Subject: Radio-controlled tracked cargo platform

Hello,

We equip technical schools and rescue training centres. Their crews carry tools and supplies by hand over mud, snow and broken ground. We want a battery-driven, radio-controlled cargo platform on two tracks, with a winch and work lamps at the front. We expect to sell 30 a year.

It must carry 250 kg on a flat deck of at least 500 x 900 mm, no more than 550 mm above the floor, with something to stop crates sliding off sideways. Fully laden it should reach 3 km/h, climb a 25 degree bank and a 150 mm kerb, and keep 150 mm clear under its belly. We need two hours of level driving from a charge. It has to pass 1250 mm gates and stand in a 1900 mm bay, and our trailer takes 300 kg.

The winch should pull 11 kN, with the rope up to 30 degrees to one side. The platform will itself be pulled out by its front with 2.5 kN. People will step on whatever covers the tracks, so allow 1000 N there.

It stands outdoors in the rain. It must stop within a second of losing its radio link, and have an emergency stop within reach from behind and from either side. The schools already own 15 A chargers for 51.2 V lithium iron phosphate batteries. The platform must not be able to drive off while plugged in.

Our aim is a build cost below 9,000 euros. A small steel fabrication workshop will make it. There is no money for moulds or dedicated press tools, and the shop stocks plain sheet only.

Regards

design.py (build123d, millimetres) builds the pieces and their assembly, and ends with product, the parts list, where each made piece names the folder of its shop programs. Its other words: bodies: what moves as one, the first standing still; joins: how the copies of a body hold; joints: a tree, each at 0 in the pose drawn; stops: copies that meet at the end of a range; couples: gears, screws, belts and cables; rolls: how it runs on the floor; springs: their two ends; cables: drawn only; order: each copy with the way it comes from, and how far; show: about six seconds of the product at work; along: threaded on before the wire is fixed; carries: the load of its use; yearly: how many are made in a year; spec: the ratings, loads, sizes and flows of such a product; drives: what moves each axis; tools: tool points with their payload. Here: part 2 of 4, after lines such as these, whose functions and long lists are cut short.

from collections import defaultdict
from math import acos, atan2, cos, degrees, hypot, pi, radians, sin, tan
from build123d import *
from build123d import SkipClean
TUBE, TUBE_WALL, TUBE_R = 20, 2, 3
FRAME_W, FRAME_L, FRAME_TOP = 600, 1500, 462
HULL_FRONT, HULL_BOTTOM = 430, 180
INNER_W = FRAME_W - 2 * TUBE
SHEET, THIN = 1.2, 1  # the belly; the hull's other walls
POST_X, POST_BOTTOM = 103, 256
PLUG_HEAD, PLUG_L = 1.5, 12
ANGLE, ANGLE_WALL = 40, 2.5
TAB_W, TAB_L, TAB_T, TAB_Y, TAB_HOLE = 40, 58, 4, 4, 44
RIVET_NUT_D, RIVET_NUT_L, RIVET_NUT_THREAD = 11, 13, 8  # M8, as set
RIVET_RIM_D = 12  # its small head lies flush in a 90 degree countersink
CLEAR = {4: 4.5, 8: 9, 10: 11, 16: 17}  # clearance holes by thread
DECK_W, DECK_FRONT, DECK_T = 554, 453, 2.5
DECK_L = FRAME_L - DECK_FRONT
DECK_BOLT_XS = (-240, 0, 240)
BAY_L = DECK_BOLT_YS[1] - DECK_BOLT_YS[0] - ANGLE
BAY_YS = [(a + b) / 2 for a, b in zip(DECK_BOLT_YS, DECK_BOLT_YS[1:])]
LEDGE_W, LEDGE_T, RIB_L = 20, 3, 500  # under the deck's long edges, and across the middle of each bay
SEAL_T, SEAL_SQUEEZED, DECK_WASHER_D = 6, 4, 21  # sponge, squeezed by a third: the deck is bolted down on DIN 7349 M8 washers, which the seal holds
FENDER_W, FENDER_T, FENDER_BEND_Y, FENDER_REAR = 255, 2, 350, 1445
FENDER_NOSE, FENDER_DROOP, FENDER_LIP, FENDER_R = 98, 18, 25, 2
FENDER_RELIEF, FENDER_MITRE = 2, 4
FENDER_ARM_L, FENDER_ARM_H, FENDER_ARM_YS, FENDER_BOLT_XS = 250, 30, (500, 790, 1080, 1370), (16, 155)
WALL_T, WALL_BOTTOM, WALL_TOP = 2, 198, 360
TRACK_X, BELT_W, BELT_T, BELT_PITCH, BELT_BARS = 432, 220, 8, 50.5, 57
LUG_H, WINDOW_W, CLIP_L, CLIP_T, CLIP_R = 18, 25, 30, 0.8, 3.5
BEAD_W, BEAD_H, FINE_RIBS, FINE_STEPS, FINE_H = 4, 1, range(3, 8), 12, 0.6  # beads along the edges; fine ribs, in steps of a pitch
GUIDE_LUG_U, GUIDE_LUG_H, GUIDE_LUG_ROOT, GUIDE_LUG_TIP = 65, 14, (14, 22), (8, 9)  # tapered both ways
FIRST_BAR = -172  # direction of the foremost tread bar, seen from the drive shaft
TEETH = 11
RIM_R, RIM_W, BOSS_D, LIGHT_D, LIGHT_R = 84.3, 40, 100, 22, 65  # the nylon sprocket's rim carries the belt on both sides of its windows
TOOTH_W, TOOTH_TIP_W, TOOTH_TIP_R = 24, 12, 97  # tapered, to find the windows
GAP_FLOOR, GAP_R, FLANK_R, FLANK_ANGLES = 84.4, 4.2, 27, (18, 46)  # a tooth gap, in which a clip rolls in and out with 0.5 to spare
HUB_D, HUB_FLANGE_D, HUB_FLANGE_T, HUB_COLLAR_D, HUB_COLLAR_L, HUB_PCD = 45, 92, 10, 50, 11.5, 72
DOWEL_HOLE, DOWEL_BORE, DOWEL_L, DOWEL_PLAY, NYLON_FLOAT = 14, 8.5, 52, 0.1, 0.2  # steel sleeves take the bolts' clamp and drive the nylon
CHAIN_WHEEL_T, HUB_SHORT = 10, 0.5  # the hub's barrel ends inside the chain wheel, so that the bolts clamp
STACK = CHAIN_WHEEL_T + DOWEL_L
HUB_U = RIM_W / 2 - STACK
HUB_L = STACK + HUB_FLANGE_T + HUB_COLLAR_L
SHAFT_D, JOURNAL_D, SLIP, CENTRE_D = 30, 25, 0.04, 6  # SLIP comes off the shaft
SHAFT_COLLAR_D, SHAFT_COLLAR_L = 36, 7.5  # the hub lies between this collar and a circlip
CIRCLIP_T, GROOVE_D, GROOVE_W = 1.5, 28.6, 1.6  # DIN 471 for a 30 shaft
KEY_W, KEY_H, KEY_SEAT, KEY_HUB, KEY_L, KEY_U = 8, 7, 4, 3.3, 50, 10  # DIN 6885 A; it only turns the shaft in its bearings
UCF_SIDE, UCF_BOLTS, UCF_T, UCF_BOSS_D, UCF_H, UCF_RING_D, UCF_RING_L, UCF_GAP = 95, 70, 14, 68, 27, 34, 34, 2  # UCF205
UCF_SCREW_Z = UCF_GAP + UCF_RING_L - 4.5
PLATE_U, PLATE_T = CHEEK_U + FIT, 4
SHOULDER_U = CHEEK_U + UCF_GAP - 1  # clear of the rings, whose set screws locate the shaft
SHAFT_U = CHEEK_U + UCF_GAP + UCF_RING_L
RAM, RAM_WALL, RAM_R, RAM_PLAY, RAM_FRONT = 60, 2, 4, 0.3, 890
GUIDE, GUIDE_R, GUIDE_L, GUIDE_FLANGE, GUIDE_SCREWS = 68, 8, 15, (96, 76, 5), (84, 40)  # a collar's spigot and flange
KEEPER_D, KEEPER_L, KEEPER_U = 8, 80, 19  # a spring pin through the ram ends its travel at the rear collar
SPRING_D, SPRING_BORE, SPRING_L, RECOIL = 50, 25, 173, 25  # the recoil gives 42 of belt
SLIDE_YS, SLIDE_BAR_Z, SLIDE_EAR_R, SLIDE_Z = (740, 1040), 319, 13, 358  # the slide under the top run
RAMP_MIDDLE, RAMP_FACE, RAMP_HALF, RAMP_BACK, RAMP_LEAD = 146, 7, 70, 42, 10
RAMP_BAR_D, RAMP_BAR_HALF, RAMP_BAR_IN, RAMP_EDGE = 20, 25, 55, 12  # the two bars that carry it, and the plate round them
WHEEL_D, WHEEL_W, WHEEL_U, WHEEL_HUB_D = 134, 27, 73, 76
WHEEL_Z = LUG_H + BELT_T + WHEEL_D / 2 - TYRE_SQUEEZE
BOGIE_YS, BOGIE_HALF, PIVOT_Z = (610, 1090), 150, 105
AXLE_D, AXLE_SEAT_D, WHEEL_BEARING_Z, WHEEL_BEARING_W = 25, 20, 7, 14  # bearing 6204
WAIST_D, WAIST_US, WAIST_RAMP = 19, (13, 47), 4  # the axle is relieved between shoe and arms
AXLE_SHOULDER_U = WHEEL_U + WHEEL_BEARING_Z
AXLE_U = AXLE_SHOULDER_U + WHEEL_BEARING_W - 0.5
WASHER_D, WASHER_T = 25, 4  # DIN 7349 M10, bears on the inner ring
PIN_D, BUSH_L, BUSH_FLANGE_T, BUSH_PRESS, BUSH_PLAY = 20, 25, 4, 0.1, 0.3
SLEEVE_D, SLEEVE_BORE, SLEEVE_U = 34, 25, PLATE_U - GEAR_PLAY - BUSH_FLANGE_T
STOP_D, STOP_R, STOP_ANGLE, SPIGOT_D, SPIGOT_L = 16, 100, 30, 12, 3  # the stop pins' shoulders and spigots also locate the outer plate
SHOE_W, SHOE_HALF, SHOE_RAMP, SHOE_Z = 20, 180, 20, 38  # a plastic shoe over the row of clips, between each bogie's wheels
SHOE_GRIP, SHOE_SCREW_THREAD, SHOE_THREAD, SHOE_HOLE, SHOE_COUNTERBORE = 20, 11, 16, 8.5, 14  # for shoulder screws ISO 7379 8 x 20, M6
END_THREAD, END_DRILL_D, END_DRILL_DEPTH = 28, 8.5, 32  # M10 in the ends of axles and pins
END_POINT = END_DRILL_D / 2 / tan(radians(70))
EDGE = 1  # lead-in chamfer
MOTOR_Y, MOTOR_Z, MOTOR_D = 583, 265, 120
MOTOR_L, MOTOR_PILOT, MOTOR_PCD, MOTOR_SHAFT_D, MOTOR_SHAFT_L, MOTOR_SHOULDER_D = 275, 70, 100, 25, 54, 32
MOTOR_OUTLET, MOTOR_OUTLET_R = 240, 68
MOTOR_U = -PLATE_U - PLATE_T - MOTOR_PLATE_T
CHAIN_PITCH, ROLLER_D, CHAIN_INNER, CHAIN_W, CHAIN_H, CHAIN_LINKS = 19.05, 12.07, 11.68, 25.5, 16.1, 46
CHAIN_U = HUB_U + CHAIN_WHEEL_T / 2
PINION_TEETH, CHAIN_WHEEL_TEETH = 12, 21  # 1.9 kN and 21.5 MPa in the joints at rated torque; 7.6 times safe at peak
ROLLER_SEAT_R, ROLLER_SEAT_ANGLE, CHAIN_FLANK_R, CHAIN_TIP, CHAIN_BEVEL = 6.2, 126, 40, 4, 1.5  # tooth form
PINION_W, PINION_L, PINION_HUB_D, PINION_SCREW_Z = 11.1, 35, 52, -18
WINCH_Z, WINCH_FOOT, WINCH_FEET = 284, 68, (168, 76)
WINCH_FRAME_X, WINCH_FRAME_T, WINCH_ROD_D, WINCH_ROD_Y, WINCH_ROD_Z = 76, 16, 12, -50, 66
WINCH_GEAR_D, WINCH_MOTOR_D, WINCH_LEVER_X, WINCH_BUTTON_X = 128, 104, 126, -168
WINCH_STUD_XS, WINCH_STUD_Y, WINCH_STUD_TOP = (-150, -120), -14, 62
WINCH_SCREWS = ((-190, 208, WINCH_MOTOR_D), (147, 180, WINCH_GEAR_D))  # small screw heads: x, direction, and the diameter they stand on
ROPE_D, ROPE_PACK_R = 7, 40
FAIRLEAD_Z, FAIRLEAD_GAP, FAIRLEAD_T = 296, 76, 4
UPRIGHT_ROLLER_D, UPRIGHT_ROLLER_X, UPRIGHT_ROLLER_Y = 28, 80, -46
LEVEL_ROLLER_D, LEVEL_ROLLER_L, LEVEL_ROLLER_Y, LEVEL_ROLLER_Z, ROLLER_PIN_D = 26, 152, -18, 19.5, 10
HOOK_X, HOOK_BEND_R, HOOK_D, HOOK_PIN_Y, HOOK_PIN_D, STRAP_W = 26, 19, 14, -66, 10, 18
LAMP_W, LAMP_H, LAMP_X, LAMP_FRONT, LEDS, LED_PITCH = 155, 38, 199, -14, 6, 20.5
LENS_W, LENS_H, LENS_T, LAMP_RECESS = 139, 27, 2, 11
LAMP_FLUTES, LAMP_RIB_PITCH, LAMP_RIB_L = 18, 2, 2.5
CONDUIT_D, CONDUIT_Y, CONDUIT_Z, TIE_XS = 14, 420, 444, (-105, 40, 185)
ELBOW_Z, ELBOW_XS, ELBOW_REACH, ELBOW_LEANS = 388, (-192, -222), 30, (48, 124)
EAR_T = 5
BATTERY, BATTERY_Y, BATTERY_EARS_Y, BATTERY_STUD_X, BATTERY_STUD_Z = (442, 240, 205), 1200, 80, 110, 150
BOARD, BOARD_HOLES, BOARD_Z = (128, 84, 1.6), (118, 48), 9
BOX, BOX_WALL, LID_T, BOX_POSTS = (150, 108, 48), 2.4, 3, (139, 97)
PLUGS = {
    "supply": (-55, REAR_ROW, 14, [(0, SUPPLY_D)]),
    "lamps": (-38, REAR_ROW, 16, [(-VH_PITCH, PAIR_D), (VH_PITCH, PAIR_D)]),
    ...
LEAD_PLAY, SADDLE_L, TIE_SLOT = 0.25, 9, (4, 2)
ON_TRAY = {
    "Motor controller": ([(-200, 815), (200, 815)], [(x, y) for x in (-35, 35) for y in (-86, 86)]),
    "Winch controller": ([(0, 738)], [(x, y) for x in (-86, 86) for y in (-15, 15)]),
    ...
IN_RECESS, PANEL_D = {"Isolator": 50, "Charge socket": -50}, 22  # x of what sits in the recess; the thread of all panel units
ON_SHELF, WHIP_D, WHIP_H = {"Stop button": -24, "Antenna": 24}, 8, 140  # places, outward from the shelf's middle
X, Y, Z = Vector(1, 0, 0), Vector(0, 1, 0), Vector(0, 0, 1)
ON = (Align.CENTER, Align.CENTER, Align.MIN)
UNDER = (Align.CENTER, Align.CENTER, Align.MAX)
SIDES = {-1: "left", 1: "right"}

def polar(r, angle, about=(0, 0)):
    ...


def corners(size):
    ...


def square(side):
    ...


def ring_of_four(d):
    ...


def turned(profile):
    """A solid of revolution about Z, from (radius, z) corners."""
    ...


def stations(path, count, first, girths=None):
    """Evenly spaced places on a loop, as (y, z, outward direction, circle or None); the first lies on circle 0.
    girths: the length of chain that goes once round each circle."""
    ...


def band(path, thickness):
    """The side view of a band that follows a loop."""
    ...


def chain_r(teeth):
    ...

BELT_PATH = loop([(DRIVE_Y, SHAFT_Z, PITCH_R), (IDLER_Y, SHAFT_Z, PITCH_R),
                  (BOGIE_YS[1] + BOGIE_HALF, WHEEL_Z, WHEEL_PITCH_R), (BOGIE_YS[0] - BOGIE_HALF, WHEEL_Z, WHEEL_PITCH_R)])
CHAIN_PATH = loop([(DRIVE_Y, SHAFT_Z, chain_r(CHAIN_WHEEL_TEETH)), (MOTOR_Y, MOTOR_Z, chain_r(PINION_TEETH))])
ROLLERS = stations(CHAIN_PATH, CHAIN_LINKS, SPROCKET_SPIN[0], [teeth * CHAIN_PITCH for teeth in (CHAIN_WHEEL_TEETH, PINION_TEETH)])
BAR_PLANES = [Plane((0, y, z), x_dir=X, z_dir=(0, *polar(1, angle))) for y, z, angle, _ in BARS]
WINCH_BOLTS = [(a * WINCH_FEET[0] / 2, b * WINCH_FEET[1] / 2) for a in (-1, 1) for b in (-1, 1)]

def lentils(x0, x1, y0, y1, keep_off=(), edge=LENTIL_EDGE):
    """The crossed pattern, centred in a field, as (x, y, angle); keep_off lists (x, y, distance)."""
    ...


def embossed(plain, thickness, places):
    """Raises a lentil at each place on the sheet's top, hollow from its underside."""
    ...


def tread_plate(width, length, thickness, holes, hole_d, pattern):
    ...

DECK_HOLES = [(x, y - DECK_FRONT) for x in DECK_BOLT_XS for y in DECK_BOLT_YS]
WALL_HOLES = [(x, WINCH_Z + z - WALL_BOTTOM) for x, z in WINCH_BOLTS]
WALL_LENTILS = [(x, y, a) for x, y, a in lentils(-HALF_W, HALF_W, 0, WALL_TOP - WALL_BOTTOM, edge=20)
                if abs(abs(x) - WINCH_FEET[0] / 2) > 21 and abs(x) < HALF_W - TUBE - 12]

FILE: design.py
def make_deck_seal():  # closed-cell EPDM sponge; it lies on ledges, bearers and the rear tube, all round both bays
    with BuildPart() as part:
        with BuildSketch():
            Rectangle(DECK_W, DECK_L - TUBE_R, align=(Align.CENTER, Align.MIN))
            with Locations(*[(0, y - DECK_FRONT) for y in BAY_YS]):
                RectangleRounded(INNER_W - 2 * LEDGE_W, BAY_L, 3, mode=Mode.SUBTRACT)
            with Locations(*DECK_HOLES):
                Circle(DECK_WASHER_D / 2, mode=Mode.SUBTRACT)
        extrude(amount=SEAL_T)
    return part.part


def make_winch_plate():
    return tread_plate(FRAME_W, WALL_TOP - WALL_BOTTOM, WALL_T, WALL_HOLES, CLEAR[10], WALL_LENTILS)


# The right fender: x from its inner edge, y from where the nose starts to bend, z from its underside.
FENDER_L = FENDER_REAR - FENDER_BEND_Y
FENDER_FLAT_W = FENDER_W - FENDER_R - FENDER_T
FENDER_HOLES = [(x, y - FENDER_BEND_Y) for x in FENDER_BOLT_XS for y in FENDER_ARM_YS]
FENDER_LENTILS = lentils(0, FENDER_FLAT_W - 6, 6, FENDER_L, [(*p, 12) for p in FENDER_HOLES])
NOSE_LENTILS = lentils(0, FENDER_FLAT_W - 6, -FENDER_NOSE, -6)
DROOP = Pos(Z=-FENDER_R) * Rot(X=FENDER_DROOP) * Pos(Z=FENDER_R)


def fender():
    r, t, w = FENDER_R, FENDER_T, FENDER_FLAT_W
    with BuildPart() as part:
        for place, way, length in ((Location(), 1, FENDER_L), (DROOP, -1, FENDER_NOSE)):
            with BuildPart(mode=Mode.PRIVATE) as panel:
                with BuildSketch(Plane.XZ):
                    Polygon((0, 0), (w + r, 0), (w + r, t - FENDER_LIP), (FENDER_W, t - FENDER_LIP), (FENDER_W, t), (0, t), align=None)
                    fillet([v for v in vertices() if abs(v.X - w - r) + abs(v.Y) < 0.01], r)
                    fillet([v for v in vertices() if abs(v.X - FENDER_W) + abs(v.Y - t) < 0.01], r + t)
                extrude(amount=length, dir=Y * way)
                # the lip is relieved and mitred, so that the nose can fold down
                with BuildSketch(Plane.YZ.offset(w - FENDER_RELIEF)):
                    Polygon((0, t), (0, t - FENDER_LIP), (way * FENDER_MITRE, t - FENDER_LIP), (way * FENDER_RELIEF, -r), (way * FENDER_RELIEF, t), align=None)
                extrude(amount=4 * t, dir=X, mode=Mode.SUBTRACT)
            add(place * panel.part)
        with BuildSketch(Plane.XZ):
            Rectangle(w - FENDER_RELIEF, t, align=Align.MIN)
        revolve(axis=Axis((0, 0, -r), X), revolution_arc=FENDER_DROOP)
        with Locations(*FENDER_HOLES):
            Cylinder(CLEAR[8] / 2, 4 * t, mode=Mode.SUBTRACT)
    return part.part


def fender_lentils(s):
    return [panel * Location((s * x, y, 0), (0, 0, a)) for panel, pattern in ((Location(), FENDER_LENTILS), (DROOP, NOSE_LENTILS)) for x, y, a in pattern]


def make_right_fender():
    return embossed(fender(), FENDER_T, fender_lentils(1))


def make_left_fender():
    with BuildPart() as part:
        add(fender())
        mirror(about=Plane.YZ, mode=Mode.REPLACE)
    return embossed(part.part, FENDER_T, fender_lentils(-1))


# ================================================================ turned and milled pieces, about Z
def stepped(half, shoulder, d, seat_d):
    """The outline of a shaft with a chamfered seat at each end."""
    end = [(d / 2, shoulder - EDGE / 2), (d / 2 - EDGE / 2, shoulder), (seat_d / 2, shoulder), (seat_d / 2, half - EDGE), (seat_d / 2 - EDGE, half), (0, half)]
    return [(r, -z) for r, z in reversed(end)] + end


def end_threads(half):
    """The two drilled and tapped M10 holes of an axle or pin."""
    hole = [(0, 0), (5, 0), (5, END_THREAD), (END_DRILL_D / 2, END_THREAD), (END_DRILL_D / 2, END_DRILL_DEPTH), (0, END_DRILL_DEPTH + END_POINT)]
    return [turned([(r, s * (half - z)) for r, z in hole]) for s in SIDES]


def shoe_thread(d):
    """The M6 hole, from +X, for a shoe's screw; its tapping drill goes right through."""
    return Plane((d / 2, 0, 0), z_dir=-X) * turned([(0, 0), (3, 0), (3, SHOE_THREAD), (2.5, SHOE_THREAD), (2.5, d + 1), (0, d + 1)])


GROOVE_U, SHAFT_COLLAR_U = HUB_U + HUB_SHORT, HUB_U + HUB_L


def make_sprocket_shaft():
    r, collar, c = (SHAFT_D - SLIP) / 2, SHAFT_COLLAR_D / 2, EDGE / 2
    with BuildPart() as part:
        add(turned(stepped(SHAFT_U, SHOULDER_U, 2 * r, JOURNAL_D - SLIP / 2)))
        low, high = SHAFT_COLLAR_U, SHAFT_COLLAR_U + SHAFT_COLLAR_L
        add(turned([(0, low), (collar - c, low), (collar, low + c), (collar, high - c), (collar - c, high), (0, high)]))
        add(turned([(GROOVE_D / 2, GROOVE_U), (collar, GROOVE_U), (collar, GROOVE_U - GROOVE_W), (GROOVE_D / 2, GROOVE_U - GROOVE_W)]), mode=Mode.SUBTRACT)
        add([turned([(0, s * SHAFT_U), (CENTRE_D / 2, s * SHAFT_U), (0, s * (SHAFT_U - CENTRE_D / 2))]) for s in SIDES], mode=Mode.SUBTRACT)
        with BuildSketch(Plane((SHAFT_D / 2 - KEY_SEAT, 0, KEY_U), x_dir=Z, z_dir=X)):
            SlotOverall(KEY_L, KEY_W)
        extrude(amount=KEY_H, mode=Mode.SUBTRACT)
    return part.part


HUB_SCREW_Z = HUB_L - HUB_COLLAR_L / 2


def make_sprocket_hub():
    bore, barrel, flange, collar, c = SHAFT_D / 2, HUB_D / 2 - 0.05, HUB_FLANGE_D / 2, HUB_COLLAR_D / 2, EDGE / 2
    top = STACK + HUB_FLANGE_T
    with BuildPart() as part:
        add(turned([(bore + c, HUB_SHORT), (barrel - EDGE, HUB_SHORT), (barrel, HUB_SHORT + EDGE), (barrel, STACK), (flange - c, STACK), (flange, STACK + c),
                    (flange, top - c), (flange - c, top), (collar, top), (collar, HUB_L - EDGE), (collar - EDGE, HUB_L),
                    (bore + c, HUB_L), (bore, HUB_L - c), (bore, HUB_SHORT + c)]))
        Box(bore + KEY_HUB, KEY_W, HUB_L, align=(Align.MIN, Align.CENTER, Align.MIN), mode=Mode.SUBTRACT)
        with Locations(*[(*p, STACK) for p in ring_of_four(HUB_PCD)]):
            Cylinder(4, HUB_FLANGE_T, align=ON, mode=Mode.SUBTRACT)
        with Locations(Plane((0, 0, HUB_SCREW_Z), z_dir=-X)):
            Cylinder(3, collar + 1, align=ON, mode=Mode.SUBTRACT)
    return part.part


GAP_CENTRE = (GAP_FLOOR + GAP_R, CLIP_L / 2 - CLIP_R)
FLANK_CENTRE = polar(GAP_R + FLANK_R, 90 + FLANK_ANGLES[0], GAP_CENTRE)
BOSS_U = RIM_W / 2 - DOWEL_L + NYLON_FLOAT
LIGHT_HOLES = [polar(LIGHT_R, (k + 0.5) * 360 / TEETH) for k in range(TEETH)]


def make_track_sprocket():  # its teeth stand in the belt's windows and push on the clips; a gap lies on X
    bore, boss, rim, c = HUB_D / 2, BOSS_D / 2, RIM_W / 2, EDGE
    side = [(RIM_R - c, rim), (RIM_R, rim - c), (RIM_R, TOOTH_W / 2), (GAP_CENTRE[0], TOOTH_W / 2), (TOOTH_TIP_R, TOOTH_TIP_W / 2)]
    with BuildSketch() as gap:
        with BuildLine():
            root, flank = (GAP_FLOOR, GAP_CENTRE[1]), [polar(FLANK_R, a - 90, FLANK_CENTRE) for a in FLANK_ANGLES]
            Line((GAP_FLOOR, 0), root)
            RadiusArc(root, flank[0], GAP_R)
            RadiusArc(*flank, -FLANK_R)
            Line(flank[1], (flank[1][0], 0))
            mirror(about=Plane.XZ)
        make_face()
    with BuildPart() as part:
        add(turned([(bore, BOSS_U), (boss - c, BOSS_U), (boss, BOSS_U + c), (boss, -rim), *[(r, -z) for r, z in side], *reversed(side), (bore + c, rim), (bore, rim - c)]))
        with BuildSketch():
            with PolarLocations(0, TEETH):
                add(gap.sketch)
        extrude(amount=TOOTH_W / 2, both=True, mode=Mode.SUBTRACT)
        for places, d in ((ring_of_four(HUB_PCD), DOWEL_HOLE), (LIGHT_HOLES, LIGHT_D)):
            with Locations(*places):
                Cylinder(d / 2, 2 * DOWEL_L, mode=Mode.SUBTRACT)
    return part.part


def make_sprocket_sleeve():
    a, b, c = DOWEL_BORE / 2, (DOWEL_HOLE - DOWEL_PLAY) / 2, EDGE / 2
    return turned([(a, 0), (b, 0), (b, DOWEL_L - c), (b - c, DOWEL_L), (a, DOWEL_L)])


def chain_teeth(teeth):
    """The side view of a chain sprocket; a roller's seat lies on X."""
    r, leave = chain_r(teeth), 180 - ROLLER_SEAT_ANGLE / 2
    with BuildSketch() as gap:
        with BuildLine():
            centre = polar(ROLLER_SEAT_R + CHAIN_FLANK_R, leave)
            flank = [polar(CHAIN_FLANK_R, leave + 180 + turn, centre) for turn in (0, 12)]
            RadiusArc((-ROLLER_SEAT_R, 0), flank[0], ROLLER_SEAT_R)
            RadiusArc(*flank, -CHAIN_FLANK_R)
            Line(flank[1], (flank[1][0], 0))
            mirror(about=Plane.XZ)
        make_face()
    with BuildSketch() as sketch:
        Circle(r + CHAIN_TIP)
        with PolarLocations(r, teeth):
            add(gap.sketch, mode=Mode.SUBTRACT)
    return sketch.sketch


def bevelled_teeth(teeth, width):
    """A toothed disc about z = 0, with its tips bevelled to lead into the chain."""
    tip, half = chain_r(teeth) + CHAIN_TIP, width / 2
    run = CHAIN_BEVEL * tan(radians(60))
    with BuildPart() as part:
        extrude(chain_teeth(teeth), amount=half, both=True)
        add([turned([(tip - 2 * run, s * (half + CHAIN_BEVEL)), (tip + run, s * (half + CHAIN_BEVEL)), (tip + run, s * (half - 2 * CHAIN_BEVEL))]) for s in SIDES], mode=Mode.SUBTRACT)
    return part.part


def make_chain_wheel():  # sits on the hub's barrel and is bolted to the sprocket's sleeves, so no key carries the drive
    with BuildPart() as part:
        add(bevelled_teeth(CHAIN_WHEEL_TEETH, CHAIN_WHEEL_T))
        Cylinder(HUB_D / 2, 2 * CHAIN_WHEEL_T, mode=Mode.SUBTRACT)
        with Locations(*ring_of_four(HUB_PCD)):
            Cylinder(DOWEL_BORE / 2, 2 * CHAIN_WHEEL_T, mode=Mode.SUBTRACT)
    return part.part


def make_wheel_axle():
    with BuildPart() as part:
        add(turned(stepped(AXLE_U, AXLE_SHOULDER_U, AXLE_D, AXLE_SEAT_D - SLIP / 2)))
        start, end = WAIST_US
        waist = [(AXLE_D / 2, start), (WAIST_D / 2, start + WAIST_RAMP), (WAIST_D / 2, end - WAIST_RAMP), (AXLE_D / 2, end), (AXLE_D, end), (AXLE_D, start)]
        add([*end_threads(AXLE_U), shoe_thread(AXLE_D), *[turned([(r, s * z) for r, z in waist]) for s in SIDES]], mode=Mode.SUBTRACT)
    return part.part


def spigot_bar(d):
    return turned(stepped(PLATE_U + SPIGOT_L, PLATE_U, d, SPIGOT_D))


def shoe_bar(d):
    """A bar between the track plates, with a thread for a shoe."""
    with BuildPart() as part:
        add(spigot_bar(d))
        add(shoe_thread(d), mode=Mode.SUBTRACT)
    return part.part


def make_stop_pin():
    return spigot_bar(STOP_D)


def make_slide_bar():
    return shoe_bar(STOP_D)


def make_ramp_bar():
    return shoe_bar(RAMP_BAR_D)


def make_bogie_pin():  # tapped M10 at both ends; its chamfers lead it in between the track plates
    with BuildPart() as part:
        Cylinder(PIN_D / 2, 2 * PLATE_U)
        chamfer(part.edges().filter_by(GeomType.CIRCLE), EDGE)
        add(end_threads(PLATE_U), mode=Mode.SUBTRACT)
    return part.part


def shoe(rise, d, more=(), half=SHOE_HALF, back=SHOE_HALF, lead=SHOE_RAMP, bars=BOGIE_HALF):
    """Runs on y = 0, and is screwed into saddles on two bars of diameter d at that rise; more: further saddles, as (y, diameter)."""
    top = rise - 3.5
    with BuildPart() as part:
        with BuildSketch():
            Polygon((-half, lead), (lead - half, 0), (half - lead, 0), (half, lead), (back, top), (-back, top), align=None)
            fillet([v for v in vertices() if v.Y < top], 8)
            for x, y, saddle in (*[(s * bars, rise, d) for s in SIDES], *[(0, *m) for m in more]):
                with Locations((x, y)):
                    Circle(saddle / 2, mode=Mode.SUBTRACT)
        extrude(amount=SHOE_W)
        with Locations(*[Plane((s * bars, 0, SHOE_W / 2), z_dir=Y) for s in SIDES]):
            Cylinder(SHOE_HOLE / 2, rise, align=ON, mode=Mode.SUBTRACT)
            Cylinder(SHOE_COUNTERBORE / 2, rise - d / 2 - SHOE_GRIP, align=ON, mode=Mode.SUBTRACT)
    return part.part


def make_bogie_shoe():  # takes the belt when a bump lifts it between the wheels, and bears on both axles and the sleeve
    return shoe(WHEEL_Z - SHOE_Z, AXLE_D, [(PIVOT_Z - SHOE_Z, SLEEVE_D)])


def make_top_slide():  # keeps a slack top run off the track plates
    return shoe(SLIDE_Z - SLIDE_BAR_Z, STOP_D)


def make_ramp_shoe():
    return shoe(RAMP_BAR_IN - RAMP_FACE, RAMP_BAR_D, half=RAMP_HALF, back=RAMP_BACK, lead=RAMP_LEAD, bars=RAMP_BAR_HALF)


GUIDE_BORE = RAM + 2 * RAM_PLAY


def make_ram_collar():  # its flange lies under z = 0; its bore leads the ram in, and wipes it
    with BuildPart() as part:
        with BuildSketch():
            RectangleRounded(*GUIDE_FLANGE[:2], GUIDE_R)
            with Locations(*corners(GUIDE_SCREWS)):
                Circle(CLEAR[4] / 2, mode=Mode.SUBTRACT)
        extrude(amount=-GUIDE_FLANGE[2])
        with BuildSketch():
            RectangleRounded(GUIDE, GUIDE, GUIDE_R)
        extrude(amount=GUIDE_L)
        chamfer(part.edges().group_by(Axis.Z)[-1], EDGE / 2)
        with BuildSketch():
            RectangleRounded(GUIDE_BORE, GUIDE_BORE, RAM_R)
        extrude(amount=GUIDE_L, both=True, mode=Mode.SUBTRACT)
        chamfer(max(part.faces().sort_by(Axis.Z)[0].inner_wires(), key=lambda wire: wire.length).edges(), EDGE)
    return part.part


def make_bogie_sleeve():
    a, b, h, c = SLEEVE_BORE / 2, SLEEVE_D / 2, SLEEVE_U, EDGE / 2
    with BuildPart() as part:
        add(turned([(a + c, -h), (b - c, -h), (b, c - h), (b, h - c), (b - c, h), (a + c, h), (a, h - c), (a, c - h)]))
    return part.part


def make_bogie_bush():
    a, b, c = (PIN_D + BUSH_PLAY) / 2, (SLEEVE_BORE + BUSH_PRESS) / 2, SLEEVE_D / 2
    with BuildPart() as part:
        add(turned([(a, -BUSH_L), (b - EDGE / 2, -BUSH_L), (b, EDGE - BUSH_L), (b, 0), (c, 0), (c, BUSH_FLANGE_T), (a, BUSH_FLANGE_T)]))
    return part.part


# ================================================================ control board and its box
PILOT_D = 2.4  # for 2.9 tapping screws


def make_control_board():
    with BuildPart() as part:
        with BuildSketch():
            Rectangle(*BOARD[:2])
            with Locations(*corners(BOARD_HOLES)):
                Circle(1.6, mode=Mode.SUBTRACT)
        extrude(amount=BOARD[2])
    return part.part


def lead_z(d):
    """The height at which a lead leaves the box, just under the lid."""
    return BOX[2] - d / 2 - LEAD_PLAY


def make_control_box():  # each made-up lead drops into a notch, which the lid closes, and is tied to a saddle outside
    with BuildPart() as part:
        with BuildSketch():
            RectangleRounded(*BOX[:2], 5)
        extrude(amount=BOX[2])
        with BuildSketch():
            RectangleRounded(BOX[0] + 30, 24, 5)
        extrude(amount=EAR_T)
        with BuildSketch(Plane.XY.offset(BOX_WALL)):
            RectangleRounded(BOX[0] - 2 * BOX_WALL, BOX[1] - 2 * BOX_WALL, 3)
            with Locations(*corners(BOX_POSTS)):
                RectangleRounded(9, 9, 3, mode=Mode.SUBTRACT)
        extrude(amount=BOX[2], mode=Mode.SUBTRACT)
        with Locations(*corners(BOARD_HOLES)):
            Cylinder(4, BOARD_Z, align=ON)
        with Locations(*[(*p, BOARD_Z) for p in corners(BOARD_HOLES)]):
            Cylinder(PILOT_D / 2, BOARD_Z - 0.6, align=UNDER, mode=Mode.SUBTRACT)
        with Locations(*[(*p, BOX[2]) for p in corners(BOX_POSTS)]):
            Cylinder(PILOT_D / 2, 10, align=UNDER, mode=Mode.SUBTRACT)
        with Locations(*ON_TRAY["Control box"][1]):
            Cylinder(CLEAR[4] / 2, EAR_T, align=ON, mode=Mode.SUBTRACT)
        for x, row, _, leads in PLUGS.values():
            for offset, d in leads:
                r, seat = d / 2 + LEAD_PLAY, lead_z(d) - d / 2 - LEAD_PLAY
                wall = Plane((x + offset, BOX[1] / 2 * row / abs(row), 0), x_dir=X * row, z_dir=Z)
                with Locations(wall):
                    Box(2 * r, SADDLE_L, seat, align=(Align.CENTER, Align.MIN, Align.MIN))
                    with Locations((0, SADDLE_L / 2, seat - 2 * TIE_SLOT[1])):
                        Box(2 * r, *TIE_SLOT, mode=Mode.SUBTRACT)
                with BuildSketch(Plane(wall.origin + Z * BOX[2], x_dir=X, z_dir=Y)):
                    SlotCenterToCenter(2 * r, 2 * r, rotation=90)
                extrude(amount=2 * BOX_WALL, both=True, mode=Mode.SUBTRACT)
    return part.part


def make_control_lid():
    with BuildPart() as part:
        with BuildSketch():
            RectangleRounded(*BOX[:2], 5)
            with Locations(*corners(BOX_POSTS)):
                Circle(1.7, mode=Mode.SUBTRACT)
        extrude(amount=LID_T)
    return part.part

# ================================================================ bought: running gear
def make_track_belt():
    half, edge, top = BELT_W / 2, WINDOW_W / 2, BELT_T / 2
    with BuildPart() as bar:
        with BuildSketch(Plane.YZ.offset(edge)):  # rubber over the cross rod
            Polygon((-8, 1), (8, 1), (4, top + 6), (-4, top + 6), align=None)
        extrude(amount=half - edge)
        with BuildSketch(Plane.XY.offset(1)):  # notched zigzag lug
            Polygon((edge + 2, -15), (edge + 7, -18), (31, 1), (26, 4), align=None)
            with Locations((50, 0), (90, 0)):
                Polygon((0, -17), (17, 0), (13, 4), (0, -9), (-13, 4), (-17, 0), align=None)
        extrude(amount=top + LUG_H - 1)
        for z, size in ((1 - top, GUIDE_LUG_ROOT), (-top - GUIDE_LUG_H, GUIDE_LUG_TIP)):
            with BuildSketch(Plane((GUIDE_LUG_U, 0, z))):
                Rectangle(*size)
        loft()
        mirror(about=Plane.YZ)
        with BuildSketch(Plane.YZ):  # bridge between two windows
            RectangleRounded(CLIP_L - 2 * CLIP_T, BELT_T - 2 * CLIP_T, CLIP_R - CLIP_T)
        extrude(amount=edge, both=True)
        Box(WINDOW_W, 8, top + 3, align=ON)
    with BuildSketch() as ribbed:  # fine ribs between the tread bars
        add(band(BELT_PATH, BELT_T))
        steps = stations(BELT_PATH, BELT_BARS * FINE_STEPS, FIRST_BAR)
        with Locations(*[Location((y, z), angle) for k, (y, z, angle, _) in enumerate(steps) if k % FINE_STEPS in FINE_RIBS]):
            Polygon((top - FINE_H, -2 * FINE_H), (top + FINE_H, 0), (top - FINE_H, 2 * FINE_H), align=None)
    with BuildPart() as part:
        for s in SIDES:
            for section, start, end in ((band(BELT_PATH, BELT_T), edge, edge + BEAD_W), (ribbed.sketch, edge + BEAD_W, half - BEAD_W), (band(BELT_PATH, BELT_T + 2 * BEAD_H), half - BEAD_W, half)):
                with BuildSketch(Plane.YZ.offset(s * start)):
                    add(section)
                extrude(amount=end - start, dir=X * s)
        with SkipClean():
            add([plane * bar.part for plane in BAR_PLANES], clean=False)
    return part.part


def make_belt_clips():
    with BuildPart() as clip:
        with BuildSketch(Plane.YZ):
            RectangleRounded(CLIP_L, BELT_T, CLIP_R)
            RectangleRounded(CLIP_L - 2 * CLIP_T, BELT_T - 2 * CLIP_T, CLIP_R - CLIP_T, mode=Mode.SUBTRACT)
            Rectangle(10, BELT_T, align=(Align.CENTER, Align.MIN), mode=Mode.SUBTRACT)
        extrude(amount=WINDOW_W / 2 - 0.5, both=True)
    with BuildPart() as part:
        add([plane * clip.part for plane in BAR_PLANES])
    return part.part


def make_wheel_tyre():
    a, b, w = WHEEL_HUB_D / 2, WHEEL_D / 2, WHEEL_W
    with BuildPart() as part:
        add(turned([(a, 3), (b - 13, 0), (b, 0), (b, w), (b - 13, w), (a, w - 3)]))
        chamfer(part.edges().filter_by(GeomType.CIRCLE).group_by(SortBy.RADIUS)[-1], 3)
    return part.part


def make_wheel_hub():  # two riveted dishes round the bearing's outer ring and seals
    a, w, z0, z1 = WHEEL_HUB_D / 2, WHEEL_W, WHEEL_BEARING_Z, WHEEL_BEARING_Z + WHEEL_BEARING_W
    with BuildPart() as part:
        add(turned([(20, 0), (24, 0), (27, 4), (a - 2, 4), (a - 2, 1), (a, 1), (a, w - 1), (a - 2, w - 1), (a - 2, w - 4), (27, w - 4), (24, w), (20, w),
                    (20, z1 - 0.5), (14.4, z1 - 0.5), (14.4, z1 - 3.9), (18.1, z1 - 3.9), (18.1, z0 + 3.9), (14.4, z0 + 3.9), (14.4, z0 + 0.5), (20, z0 + 0.5)]))
        with Locations((0, 0, w / 2)), PolarLocations(a - 6.5, 6):
            Cylinder(3, w - 4)
    return part.part


def make_wheel_bearing():  # inner ring and balls of the 6204
    a, z0, z1 = AXLE_SEAT_D / 2, WHEEL_BEARING_Z, WHEEL_BEARING_Z + WHEEL_BEARING_W
    return turned([(a, z0), (14.3, z0), (14.3, z0 + 4), (18, z0 + 4), (18, z1 - 4), (14.3, z1 - 4), (14.3, z1), (a, z1)])


def make_flange_bearing():
    with BuildPart() as part:
        with BuildSketch():
            RectangleRounded(UCF_SIDE, UCF_SIDE, (UCF_SIDE - UCF_BOLTS) / 2)
            with Locations(*square(UCF_BOLTS)):
                Circle(6, mode=Mode.SUBTRACT)
        extrude(amount=UCF_T)
        Cylinder(UCF_BOSS_D / 2, UCF_H, align=ON)
        chamfer(part.edges().group_by(Axis.Z)[-1], 3)
        bore = UCF_RING_D / 2 + 0.1
        add(turned([(0, 0), (26, 0), (26, 7), (bore, 7), (bore, 11.9), (22.1, 11.9), (22.1, 20.1), (bore, 20.1), (bore, 24), (26, 24), (26, UCF_H), (0, UCF_H)]), mode=Mode.SUBTRACT)
    return part.part


def make_bearing_ring():
    a, b, top = JOURNAL_D / 2, UCF_RING_D / 2, UCF_GAP + UCF_RING_L
    with BuildPart() as part:
        add(turned([(a, UCF_GAP), (b, UCF_GAP), (b, 12), (22, 12), (22, 20), (b, 20), (b, top), (a, top)]))
        with Locations(Plane((0, 0, UCF_SCREW_Z), z_dir=X)):
            Cylinder(3, b + 1, align=ON, mode=Mode.SUBTRACT)
    return part.part


def make_key():
    with BuildPart() as part:
        with BuildSketch():
            SlotOverall(KEY_L, KEY_W)
        extrude(amount=KEY_H)
    return part.part


def make_circlip():
    r = GROOVE_D / 2
    with BuildPart() as part:
        with BuildSketch():
            Circle(r + 3.5)
            with Locations(polar(r + 2.5, 14), polar(r + 2.5, -14)):
                Circle(2.8)
                Circle(1, mode=Mode.SUBTRACT)
            Circle(r, mode=Mode.SUBTRACT)
            Rectangle(2 * r, 3.6, align=(Align.MIN, Align.CENTER), mode=Mode.SUBTRACT)
        extrude(amount=CIRCLIP_T)
    return part.part


def make_recoil_spring():  # drawn as a tube of its fitted length
    return turned([(SPRING_BORE / 2, 0), (SPRING_D / 2, 0), (SPRING_D / 2, SPRING_L), (SPRING_BORE / 2, SPRING_L)])


def make_pinion():  # the keyway points to +X and an M6 set screw comes from -X
    with BuildPart() as part:
        add(bevelled_teeth(PINION_TEETH, PINION_W))
        with Locations((0, 0, PINION_W / 2)):
            Cylinder(PINION_HUB_D / 2, PINION_L, align=UNDER)
        Cylinder(MOTOR_SHAFT_D / 2, 2 * PINION_L, mode=Mode.SUBTRACT)
        Box(MOTOR_SHAFT_D / 2 + KEY_HUB, KEY_W, 2 * PINION_L, align=(Align.MIN, Align.CENTER, Align.CENTER), mode=Mode.SUBTRACT)
        with Locations(Plane((0, 0, PINION_SCREW_Z), z_dir=-X)):
            Cylinder(3, PINION_HUB_D / 2 + 1, align=ON, mode=Mode.SUBTRACT)
    return part.part


def make_chain():  # the link plates of each side are drawn as one band
    with BuildPart() as part:
        for x in (-CHAIN_W / 2, CHAIN_INNER / 2):
            with BuildSketch(Plane.YZ.offset(x)):
                add(band(CHAIN_PATH, CHAIN_H))
            extrude(amount=(CHAIN_W - CHAIN_INNER) / 2, dir=X)
        with BuildSketch(Plane.YZ):
            with Locations(*[p[:2] for p in ROLLERS]):
                Circle(ROLLER_D / 2)
        extrude(amount=CHAIN_INNER / 2, both=True)
    return part.part


MOTOR_THREAD = 16


def make_gear_motor():
    r = MOTOR_D / 2
    with BuildPart() as part:
        add(turned([(0, 3), (MOTOR_PILOT / 2 - EDGE / 2, 3), (MOTOR_PILOT / 2, 2.5), (MOTOR_PILOT / 2, 0), (r - EDGE, 0), (r, -EDGE), (r, -20), (r - 8, -20), (r - 8, -44), (r, -44), (r, -59),
                    (r - 8, -59), (r - 8, -210), (r, -210), (r, -220), (r - 7, -220), (r - 7, 5 - MOTOR_L), (r - 12, -MOTOR_L), (0, -MOTOR_L)]))
        with BuildSketch(Plane.XY.offset(-210)):
            with PolarLocations(r - 5.5, 24):
                Rectangle(10, 4)
        extrude(amount=190)
        with Locations(Plane((0, 0, -MOTOR_OUTLET), z_dir=X)):
            Box(44, 26, MOTOR_OUTLET_R, align=ON)
        add(turned([(0, 3), (0, -20.1), (20.1, -20.1), (20.1, -9.9), (MOTOR_SHOULDER_D / 2 + 0.1, -9.9), (MOTOR_SHOULDER_D / 2 + 0.1, 3)]), mode=Mode.SUBTRACT)
        with Locations(*ring_of_four(MOTOR_PCD)):
            Cylinder(4, MOTOR_THREAD, align=UNDER, mode=Mode.SUBTRACT)
    return part.part


def make_motor_shaft():  # with its key, and a shoulder for the pinion
    r, neck, shoulder = MOTOR_SHAFT_D / 2 - SLIP / 4, MOTOR_SHOULDER_D / 2, CHAIN_U + PINION_W / 2 - PINION_L - MOTOR_U
    with BuildPart() as part:
        add(turned([(0, -20), (20, -20), (20, -10), (neck, -10), (neck, shoulder), (r, shoulder), (r, MOTOR_SHAFT_L - EDGE), (r - EDGE, MOTOR_SHAFT_L), (0, MOTOR_SHAFT_L)]))
        with BuildSketch(Plane((r - KEY_SEAT, 0, (shoulder + MOTOR_SHAFT_L - EDGE) / 2), x_dir=Z, z_dir=X)):
            SlotOverall(40, KEY_W)
        extrude(amount=KEY_H)
    return part.part


# ================================================================ bought: winch (about the drum's middle, feet toward +Y), fairlead, lamps
WINCH_OUT = WINCH_FRAME_X + WINCH_FRAME_T
WINCH_THREAD = 20


def make_winch():
    gear, motor = WINCH_GEAR_D / 2, WINCH_MOTOR_D / 2
    rods = [(WINCH_ROD_Y, s * WINCH_ROD_Z) for s in SIDES]
    with BuildPart() as part:
        for x in (-WINCH_OUT, WINCH_FRAME_X):  # end frames
            with BuildSketch(Plane.YZ.offset(x)):
                Polygon((WINCH_FOOT, -54), (WINCH_FOOT, 54), (WINCH_ROD_Y, WINCH_ROD_Z + 9), (WINCH_ROD_Y - 12, WINCH_ROD_Z + 6),
                        (WINCH_ROD_Y - 12, -WINCH_ROD_Z - 6), (WINCH_ROD_Y, -WINCH_ROD_Z - 9), align=None)
                Circle(20.1, mode=Mode.SUBTRACT)
                with Locations(*rods):
                    Circle(WINCH_ROD_D / 2, mode=Mode.SUBTRACT)
            extrude(amount=WINCH_FRAME_T, dir=X)
        with Locations((0, WINCH_FOOT - 6, 0)):  # tie bar between the feet
            Box(2 * WINCH_FRAME_X, 8, 30)
        with BuildSketch():  # gear housing and motor, each with its end cap
            Polygon((WINCH_OUT, 0), (190, 0), (190, gear - 12), (187, gear - 2), (178, gear - 2), (178, gear - 1), (176, gear), (171, gear), (170.5, gear - 1), (170, gear),
                    (WINCH_OUT + 8, gear), (WINCH_OUT + 8, gear - 3), (WINCH_OUT, gear - 3), align=None)
            Polygon((-WINCH_OUT, 0), (-WINCH_OUT, motor + 4), (-WINCH_OUT - 14, motor + 4), (-WINCH_OUT - 14, motor), (-198, motor), (-198, motor + 2), (-212, motor + 2), (-216, motor - 4), (-216, 0), align=None)
        revolve(axis=Axis.X)
        with BuildSketch(Plane.YZ.offset(WINCH_OUT + 8)):  # rib along the top of the gear housing
            with Locations(polar(gear - 4, 115)):
                Circle(11)
        extrude(amount=78)
        with Locations(Plane.YZ.offset(190)), PolarLocations(gear - 9, 6):  # screw heads
            Cylinder(3.5, 6)
        with Locations(Plane((WINCH_LEVER_X, 0, 0), z_dir=-Y)):
            Cylinder(15, gear + 5, align=ON)
        with Locations(Plane((WINCH_LEVER_X, -gear + 7, 0), z_dir=-Y)):
            Cylinder(5.1, 12, align=ON, mode=Mode.SUBTRACT)
            Cylinder(7.1, 3.2, align=ON, mode=Mode.SUBTRACT)
        with Locations(*[(x, WINCH_STUD_Y, 0) for x in WINCH_STUD_XS]):
            Cylinder(7, WINCH_STUD_TOP - 6, align=ON)
            Cylinder(3, WINCH_STUD_TOP, align=ON)
        with Locations(Plane((WINCH_BUTTON_X, 4 - motor, 0), z_dir=-Y)):
            Cylinder(6, 8, align=ON, mode=Mode.SUBTRACT)
        with Locations(Plane((-135, *polar(motor + 3, 135)), z_dir=(0, *polar(1, 135)))):  # brush cap
            Cylinder(7, 8, align=UNDER)
            Cylinder(4, 2, align=UNDER, mode=Mode.SUBTRACT)
        with Locations(*[Plane((x, *polar(d / 2, angle)), z_dir=(0, *polar(1, angle))) for x, angle, d in WINCH_SCREWS]):
            Cylinder(2.5, 3)
        with Locations(*[Plane((x, WINCH_FOOT, z), z_dir=-Y) for x, z in WINCH_BOLTS]):
            Cylinder(5, WINCH_THREAD, align=ON, mode=Mode.SUBTRACT)
    return part.part


def make_winch_rod():
    r = WINCH_ROD_D / 2
    with BuildPart() as part:
        Cylinder(r, 2 * WINCH_OUT)
        with Locations((0, 0, -WINCH_OUT - 3.5), (0, 0, WINCH_OUT + 3.5)):
            Cylinder(r + 1, 7)
        with BuildSketch(*[Plane.XY.offset(s * (WINCH_OUT + 7)) for s in SIDES]):
            RegularPolygon(3, 6, major_radius=False)
        extrude(amount=4, both=True, mode=Mode.SUBTRACT)
    return part.part


def make_winch_socket():
    with BuildPart() as part:
        Cylinder(6, 4, align=UNDER)
        with BuildSketch():
            RegularPolygon(9.5, 6)
        extrude(amount=4)
        Cylinder(5, 10, align=ON)
    return part.part


def make_winch_drum():  # with its rope wound on
    half, wraps = WINCH_FRAME_X - 0.2, 20
    start = wraps * ROPE_D / 2
    with BuildPart() as part:
        with BuildSketch(Plane.XZ):
            Polygon((0, 1 - WINCH_OUT), (20, 1 - WINCH_OUT), (20, -half), (54, -half), (54, -start), (ROPE_PACK_R + 1, -start),
                    (ROPE_PACK_R + 1, start), (54, start), (54, half), (20, half), (20, WINCH_OUT - 1), (0, WINCH_OUT - 1), align=None)
            with Locations((ROPE_PACK_R, 0)), GridLocations(0, ROPE_D, 1, wraps):
                RegularPolygon(ROPE_D / 2 - 0.1, 8)
        revolve(axis=Axis.Z)
    return part.part


def make_winch_lever():
    with BuildPart() as part:
        add(turned([(0, -11.9), (7, -11.9), (7, -8.9), (5, -8.9), (5, 0.1), (12, 0.1), (12, 4), (7, 8), (6, 18), (0, 18)]))
        with Locations(Plane((0, 0, 13), z_dir=(0, *polar(1, 35)))):
            add(turned([(0, 0), (4, 0), (4.5, 12), (9, 46), (7.5, 50), (4, 52), (0, 52)]))
    return part.part


def make_hook():  # about the middle of its bend; the clevis pin lies toward -Y
    r = HOOK_D / 2
    with BuildPart() as part:
        with BuildLine(Plane.YZ):
            bend = CenterArc((0, 0), HOOK_BEND_R, -30, 148)
            Line(bend @ 1, bend @ 1 + (bend % 1) * 42)
        with BuildSketch(Plane(bend @ 0, z_dir=bend % 0)):
            Circle(r)
        sweep()
        with BuildSketch(Plane.YZ):
            with Locations((HOOK_PIN_Y + 9, 0)):
                SlotCenterToCenter(18, 22)
        extrude(amount=STRAP_W / 2 + 6, both=True)
        with BuildSketch(Plane.YZ):  # the sprung safety latch is drawn shut, in one with the hook
            tip = polar(HOOK_BEND_R, -25)
            Polygon((HOOK_PIN_Y + 22, -5), (HOOK_PIN_Y + 22, -7), (tip[0], tip[1] - 1), (tip[0], tip[1] + 1), align=None)
        extrude(amount=4, both=True)
        with Locations((0, HOOK_PIN_Y, 0)):
            Box(STRAP_W + 1, 26, 30, mode=Mode.SUBTRACT)
            Cylinder(HOOK_PIN_D / 2, STRAP_W + 18, rotation=(0, 90, 0))
    return part.part


def make_pull_strap():  # about the clevis pin
    r, drop, lean = HOOK_PIN_D / 2 + 0.1, 234, 78
    with BuildPart() as part:
        with BuildSketch(Plane.YZ):
            Circle(r + 2.5)
            Circle(r, mode=Mode.SUBTRACT)
        extrude(amount=STRAP_W / 2, both=True)
        with BuildSketch(Plane.XZ):
            w = STRAP_W / 2
            Polygon((-w, -r - 1), (-w, -16), (-lean - w, 10 - drop), (-lean, -drop), (10 - lean, 12 - drop), (w, -16), (w, -r - 1), align=None)
        extrude(amount=1, both=True)
    return part.part


def make_fairlead():  # its back lies on y = 0
    t, half, ear = FAIRLEAD_T, POST_X + 15, UPRIGHT_ROLLER_D / 2 + 1
    cheek_x = LEVEL_ROLLER_L / 2 + 0.2
    with BuildPart() as part:
        Box(2 * half, t, FAIRLEAD_GAP + 2 * t, align=(Align.CENTER, Align.MAX, Align.CENTER))
        for z in (-FAIRLEAD_GAP / 2 - t, FAIRLEAD_GAP / 2):
            with BuildSketch(Plane.XY.offset(z)):
                Polygon((0, 0), (0, -26), (UPRIGHT_ROLLER_X - 26, -26), (UPRIGHT_ROLLER_X - ear + 1, UPRIGHT_ROLLER_Y),
                        (UPRIGHT_ROLLER_X + ear - 2, UPRIGHT_ROLLER_Y - 7), (half, -t), (half, 0), align=None)
                with Locations((UPRIGHT_ROLLER_X, UPRIGHT_ROLLER_Y)):
                    Circle(ear)
                mirror(about=Plane.YZ)
            extrude(amount=t, dir=Z)
        with Locations(*[(s * (cheek_x + t / 2), -14, 0) for s in SIDES]):
            Box(t, 28, FAIRLEAD_GAP)
        Box(LEVEL_ROLLER_L - 10, 2 * t, 34, mode=Mode.SUBTRACT)
        with Locations(*[(s * POST_X, 0, 0) for s in SIDES]):
            Cylinder(CLEAR[10] / 2, 2 * t, rotation=(90, 0, 0), mode=Mode.SUBTRACT)
        with Locations(*[(s * UPRIGHT_ROLLER_X, UPRIGHT_ROLLER_Y, 0) for s in SIDES]):
            Cylinder(ROLLER_PIN_D / 2, FAIRLEAD_GAP + 2 * t, mode=Mode.SUBTRACT)
        with Locations(*[(0, LEVEL_ROLLER_Y, s * LEVEL_ROLLER_Z) for s in SIDES]):
            Cylinder(ROLLER_PIN_D / 2, 2 * cheek_x + t, rotation=(0, 90, 0))
    return part.part


def make_roller_pin():
    r, h = ROLLER_PIN_D / 2, FAIRLEAD_GAP / 2 + FAIRLEAD_T
    return turned([(0, -h - 4), (6, -h - 4), (8, -h - 2), (8, -h), (r, -h), (r, h), (8, h), (8, h + 2), (6, h + 3), (0, h + 3)])


def roller(d, length):
    with BuildPart() as part:
        Cylinder(d / 2, length)
        chamfer(part.edges().filter_by(GeomType.CIRCLE), EDGE)
        Cylinder(ROLLER_PIN_D / 2 + 0.1, length, mode=Mode.SUBTRACT)
    return part.part


def make_upright_roller():
    return roller(UPRIGHT_ROLLER_D, FAIRLEAD_GAP - 0.4)


def make_level_roller():
    return roller(LEVEL_ROLLER_D, LEVEL_ROLLER_L)


LAMP_BOLT = TAB_Y + TAB_HOLE - LAMP_FRONT
LAMP_DEPTH, LAMP_LUG = 46, 14


def make_lamp():  # shines along +Z from z = 0
    with BuildPart() as part:
        with BuildSketch():
            RectangleRounded(LAMP_W, LAMP_H, 6)
        extrude(amount=-24)
        fillet(part.edges().group_by(Axis.Z)[-1], 2)
        with BuildSketch():
            with GridLocations(10, 0, 15, 1):
                Rectangle(3, LAMP_H - 4)
            Rectangle(LAMP_W - 12, LAMP_H / 2)
        extrude(amount=-LAMP_DEPTH)
        with Locations((0, LAMP_H / 2, -20)):
            Box(24, LAMP_LUG, LAMP_BOLT - 8, align=(Align.CENTER, Align.MAX, Align.MAX))
        with Locations(Plane((0, LAMP_H / 2, -LAMP_BOLT), z_dir=-Y)):
            Cylinder(CLEAR[8] / 2, LAMP_LUG, align=ON, mode=Mode.SUBTRACT)
        with BuildSketch():
            RectangleRounded(LENS_W, LENS_H, 3)
        extrude(amount=-LAMP_RECESS, mode=Mode.SUBTRACT)
    return part.part


def make_lamp_reflector():
    top, bottom = -LENS_T - 0.5, -LAMP_RECESS
    with BuildPart() as cup:  # the hollow of one fluted cup, round its LED
        add(turned([(0, bottom + 4), (1.5, bottom + 3.6), (2.5, bottom + 2), (4.5, bottom + 2), (10, top), (0, top)]))
        with BuildPart(mode=Mode.PRIVATE) as flute:
            with BuildSketch(Plane.XZ):
                Polygon((4, bottom + 1), (10.1, bottom + 1), (10.1, top), (9.3, top), (4, bottom + 2.3), align=None)
            extrude(amount=0.3, both=True)
        with PolarLocations(0, LAMP_FLUTES):
            add(flute.part, mode=Mode.SUBTRACT)
    with BuildPart() as part:
        with BuildSketch(Plane.XY.offset(bottom)):
            RectangleRounded(LENS_W, LENS_H, 3)
        extrude(amount=top - bottom)
        with GridLocations(LED_PITCH, 0, LEDS, 1):
            add(cup.part, mode=Mode.SUBTRACT)
        with BuildSketch(Plane.XY.offset(top)):  # ribbed border
            with GridLocations(LAMP_RIB_PITCH, LENS_H, (LENS_W - 6) // LAMP_RIB_PITCH, 2):
                Rectangle(LAMP_RIB_PITCH / 2, 2 * LAMP_RIB_L)
            with GridLocations(LENS_W, LAMP_RIB_PITCH, 2, (LENS_H - 6) // LAMP_RIB_PITCH):
                Rectangle(2 * LAMP_RIB_L, LAMP_RIB_PITCH / 2)
        extrude(amount=-0.6, mode=Mode.SUBTRACT)
    return part.part


def make_lamp_lens():
    with BuildPart() as part:
        with BuildSketch(Plane.XY.offset(-0.5)):
            RectangleRounded(LENS_W, LENS_H, 3)
        extrude(amount=-LENS_T)
    return part.part


# ================================================================ bought: electrics
def eared(name, base, body, studs=(), fins=0):
    """A unit on a base with screw holes, and studs on top."""
    with BuildPart() as part:
        with BuildSketch():
            RectangleRounded(*base, 4)
            with Locations(*ON_TRAY[name][1]):
                Circle(CLEAR[4] / 2, mode=Mode.SUBTRACT)
        extrude(amount=EAR_T)
        with BuildSketch():
            RectangleRounded(*body[:2], 4)
        extrude(amount=body[2])
        if fins:
            with Locations((0, 0, body[2])), GridLocations((body[0] - 12) / fins, 0, fins, 1):
                Box(4, body[1] / 2, 12, mode=Mode.SUBTRACT)
        for x, y in studs:
            with Locations((x, y, body[2])):
                Cylinder(6, STUD_H / 2, align=ON)
                Cylinder(3, STUD_H, align=ON)
    return part.part


STUD_H = 10
# body and studs of each unit
UNITS = {
    "Motor controller": ((100, 152, 55), [(-30, 60), (0, 60), (30, 60), (-20, -60), (20, -60)]),
    "Winch controller": ((152, 100, 55), [(60, 36), (30, 36), (30, -36), (60, -36), (-10, 36)]),
    "Winch fuse": ((70, 34, 28), [(-22, 0), (22, 0)]),
    "Converter": ((76, 74, 32), [(-20, 28), (20, 28), (0, -28)]),
    "Main fuse": ((70, 34, 28), [(-22, 0), (22, 0)]),
    "Main contactor": ((68, 56, 80), [(-18, 10), (18, 10), (0, -16)]),
    "Converter fuse": ((36, 18, 22), [(-10, 0), (10, 0)]),
    "Charge fuse": ((36, 18, 22), [(-10, 0), (10, 0)]),
    "Charge diode": ((36, 26, 18), [(-10, 0), (10, 0)]),
    "Receiver": ((54, 30, 16), [(-18, 0), (0, 0), (18, 0)]),
}


def make_motor_controller():
    return eared("Motor controller", (100, 186), *UNITS["Motor controller"], fins=9)


def make_winch_controller():
    return eared("Winch controller", (186, 100), *UNITS["Winch controller"], fins=13)


def make_converter():
    return eared("Converter", (106, 40), *UNITS["Converter"], fins=7)


def make_bolt_fuse():
    return eared("Main fuse", (98, 28), *UNITS["Main fuse"])


def make_main_contactor():
    return eared("Main contactor", (98, 40), *UNITS["Main contactor"])


def make_blade_fuse():
    return eared("Charge fuse", (62, 16), *UNITS["Charge fuse"])


def make_charge_diode():
    return eared("Charge diode", (62, 16), *UNITS["Charge diode"])


def make_receiver():
    return eared("Receiver", (80, 20), *UNITS["Receiver"])


BATTERY_BOLTS = [(x, s * BATTERY_EARS_Y) for x in DECK_BOLT_XS[::2] for s in SIDES]


def make_traction_battery():
    with BuildPart() as part:
        Box(*BATTERY, align=ON)
        fillet(part.edges().filter_by(Axis.Z), 6)
        with BuildSketch():
            RectangleRounded(INNER_W - 48, 2 * BATTERY_EARS_Y + ANGLE, 6)
            with Locations(*BATTERY_BOLTS):
                Circle(CLEAR[8] / 2, mode=Mode.SUBTRACT)
        extrude(amount=EAR_T)
        with Locations(*[Plane((s * BATTERY_STUD_X, -BATTERY[1] / 2, BATTERY_STUD_Z), z_dir=-Y) for s in SIDES]):
            Cylinder(11, STUD_H / 2, align=ON)
            Cylinder(4, STUD_H, align=ON)
    return part.part


NECK = 26  # a panel unit's threaded neck, behind the wall's face at z = 0


def panel_unit(outside):
    return turned([(0, -NECK), (PANEL_D / 2, -NECK), (PANEL_D / 2, 0), *outside])


def make_stop_button():
    return panel_unit([(15, 0), (15, 12), (9, 12), (9, 20), (20, 20), (20, 28), (14, 33), (0, 34)])


def make_antenna():
    r = WHIP_D / 2
    return panel_unit([(14, 0), (14, 8), (r + 2, 18), (r, 30), (r, WHIP_H - 2), (r - 2, WHIP_H), (0, WHIP_H)])


def make_charge_socket():
    return panel_unit([(17, 0), (17, 4), (14, 4), (14, 16), (0, 16)])


def make_isolator():
    with BuildPart() as part:
        add(panel_unit([(28, 0), (28, 6), (22, 12), (0, 12)]))
        with Locations((0, 0, 12)):
            Box(46, 10, 16, align=ON)
    return part.part


def make_gland():
    with BuildPart() as part:
        with BuildSketch():
            RegularPolygon(9.5, 6, major_radius=False)
        extrude(amount=3.5)
        add(turned([(0, -8), (8, -8), (8, 0), (7.6, 0), (7.6, 5.5), (10.6, 5.5), (10.6, 19), (7.6, 25), (0, 25)]))
        Cylinder(4.75, 60, mode=Mode.SUBTRACT)
    return part.part


ELBOW_RISE = 14


def make_conduit_elbow():  # the conduit leaves along +X
    with BuildPart() as part:
        add(turned([(0, -8), (8, -8), (8, 0), (11, 0), (11, ELBOW_RISE + 7), (7, ELBOW_RISE + 11), (0, ELBOW_RISE + 11)]))
        with Locations(Plane((0, 0, ELBOW_RISE), z_dir=X)):
            Cylinder(9.5, ELBOW_REACH, align=ON)
            Cylinder(CONDUIT_D / 2 + 0.2, ELBOW_REACH, align=ON, mode=Mode.SUBTRACT)
        with Locations((0, 0, ELBOW_RISE + 5)):
            Cylinder(5.5, 2 * ELBOW_RISE, align=UNDER, mode=Mode.SUBTRACT)
    return part.part


CLIP_STAND = HULL_FRONT - THIN - CONDUIT_Y


def make_conduit_clip():  # self-adhesive; conduit or cable runs along X
    with BuildPart() as part:
        Box(14, 14, 1, align=ON)
        with BuildSketch(Plane.YZ):
            with Locations((0, CLIP_STAND)):
                Circle(CONDUIT_D / 2 + 1.2)
                Circle(CONDUIT_D / 2 + 0.3, mode=Mode.SUBTRACT)
        extrude(amount=2.5, both=True)
    return part.part


def tube_plug(wall, r):  # its ribs are drawn pressed flat
    with BuildPart() as part:
        with BuildSketch():
            RectangleRounded(TUBE, TUBE, r)
        extrude(amount=PLUG_HEAD)
        with BuildSketch():
            RectangleRounded(TUBE - 2 * wall, TUBE - 2 * wall, r - wall)
            Rectangle(TUBE / 2, TUBE / 2, mode=Mode.SUBTRACT)
        extrude(amount=-PLUG_L)
    return part.part


# ================================================================ standard fasteners
FLANGED = {8: (13, 8, 17, 1.2), 10: (15, 9.2, 21.8, 1.5)}  # DIN 6921: across flats, head, flange and its thickness
HEX = {8: (13, 5.3, 0, 0), 10: (16, 6.4, 0, 0)}  # ISO 4017
CAP = {4: (7, 3), 8: (13, 6)}  # head, key


def hex_bolt(heads, d, length):
    flats, head, flange, thick = heads[d]
    with BuildPart() as part:
        with BuildSketch():
            RegularPolygon(flats / 2, 6, major_radius=False)
        extrude(amount=head)
        if flange:
            Cylinder(flange / 2, thick, align=ON)
        Cylinder(d / 2, length, align=UNDER)
    return part.part


def threaded_rod(d, length):
    return turned([(0, -length), (d / 2 - 0.6, -length), (d / 2, 0.6 - length), (d / 2, 0), (0, 0)])


def cap_screw(d, length):
    head, key = CAP[d]
    with BuildPart() as part:
        Cylinder(head / 2, d, align=ON)
        Cylinder(d / 2, length, align=UNDER)
        with BuildSketch(Plane.XY.offset(d)):
            RegularPolygon(key / 2, 6, major_radius=False)
        extrude(amount=-d / 2, mode=Mode.SUBTRACT)
    return part.part


def set_screw(d, length):
    with BuildPart() as part:
        add(turned([(0, -length), (d / 2 - 0.6, -length), (d / 2, 0.6 - length), (d / 2, 0), (0, 0)]))
        with BuildSketch():
            RegularPolygon(d / 4, 6, major_radius=False)
        extrude(amount=-0.39 * length, mode=Mode.SUBTRACT)
    return part.part


def nut(d, flats, height, collar=0):
    with BuildPart() as part:
        with BuildSketch():
            RegularPolygon(flats / 2, 6, major_radius=False)
        extrude(amount=height)
        if collar:
            Cylinder(flats / 2 - 0.5, height + collar, align=ON)
        Cylinder(d / 2, height + collar, align=ON, mode=Mode.SUBTRACT)
    return part.part


def make_rivet_nut():  # drawn without the bulge behind the wall
    r, rim, plain = RIVET_NUT_D / 2, RIVET_RIM_D / 2, RIVET_NUT_THREAD - RIVET_NUT_L
    return turned([(4, -RIVET_NUT_L), (r, -RIVET_NUT_L), (r, r - rim), (rim, 0), (4.5, 0), (4.5, plain), (4, plain)])


def make_keeper_pin():  # drawn as it sits, without its slit
    r, half = KEEPER_D / 2, KEEPER_L / 2
    return turned([(r - 1.5, -half), (r - 0.4, -half), (r, 2 - half), (r, half - 2), (r - 0.4, half), (r - 1.5, half)])


def make_wheel_washer():
    return turned([(5.25, 0), (WASHER_D / 2, 0), (WASHER_D / 2, WASHER_T), (5.25, WASHER_T)])


def make_deck_washer():
    return turned([(4.2, 0), (DECK_WASHER_D / 2, 0), (DECK_WASHER_D / 2, SEAL_SQUEEZED), (4.2, SEAL_SQUEEZED)])


def make_shoulder_screw():  # its shoulder takes the clamp, so that the plastic doesn't creep
    with BuildPart() as part:
        Cylinder(6.5, 5.5, align=ON)
        Cylinder(4, SHOE_GRIP, align=UNDER)
        Cylinder(3, SHOE_GRIP + SHOE_SCREW_THREAD, align=UNDER)
        with BuildSketch(Plane.XY.offset(5.5)):
            RegularPolygon(2, 6, major_radius=False)
        extrude(amount=-3, mode=Mode.SUBTRACT)
    return part.part


def make_tapping_screw():
    return turned([(0, -9.5), (0.3, -9.5), (1.45, -7.2), (1.45, 0), (2.75, 0), (2.75, 1.4), (1.8, 2.4), (0, 2.4)])


# ================================================================ layout: places, bodies, joins and order of assembly
PLACES, BODIES, JOINS, ORDER = defaultdict(list), defaultdict(list, frame=[]), [], []
JOINTS, COUPLES, STOPS, DRIVES, ROLLING, SPRINGS = [], [], [], [], [], []


def spot(x, y, z, up=Z, along=None):
    """A place whose Z points along up, and whose X along along."""
    return Plane((x, y, z), x_dir=along or (Y if abs(up.X) > 0.5 else X), z_dir=up).location


def copy(piece, place, body="frame"):
    PLACES[piece].append(place)
    name = f"{piece}-{len(PLACES[piece])}"
    BODIES[body].append(name)
    return name


def put(steps, names, way=None, travel=0, **words):
    step = {"put": [names] if isinstance(names, str) else list(names), **words}
    steps.append({**step, "from": list(way), "travel": travel} if way else step)
    return names


def group(steps, name):
    steps.append({"group": name, "steps": []})
    return steps[-1]["steps"]


def join(kind, names, *others):
    JOINS.extend([name, other, kind] for name in ([names] if isinstance(names, str) else names) for other in others)
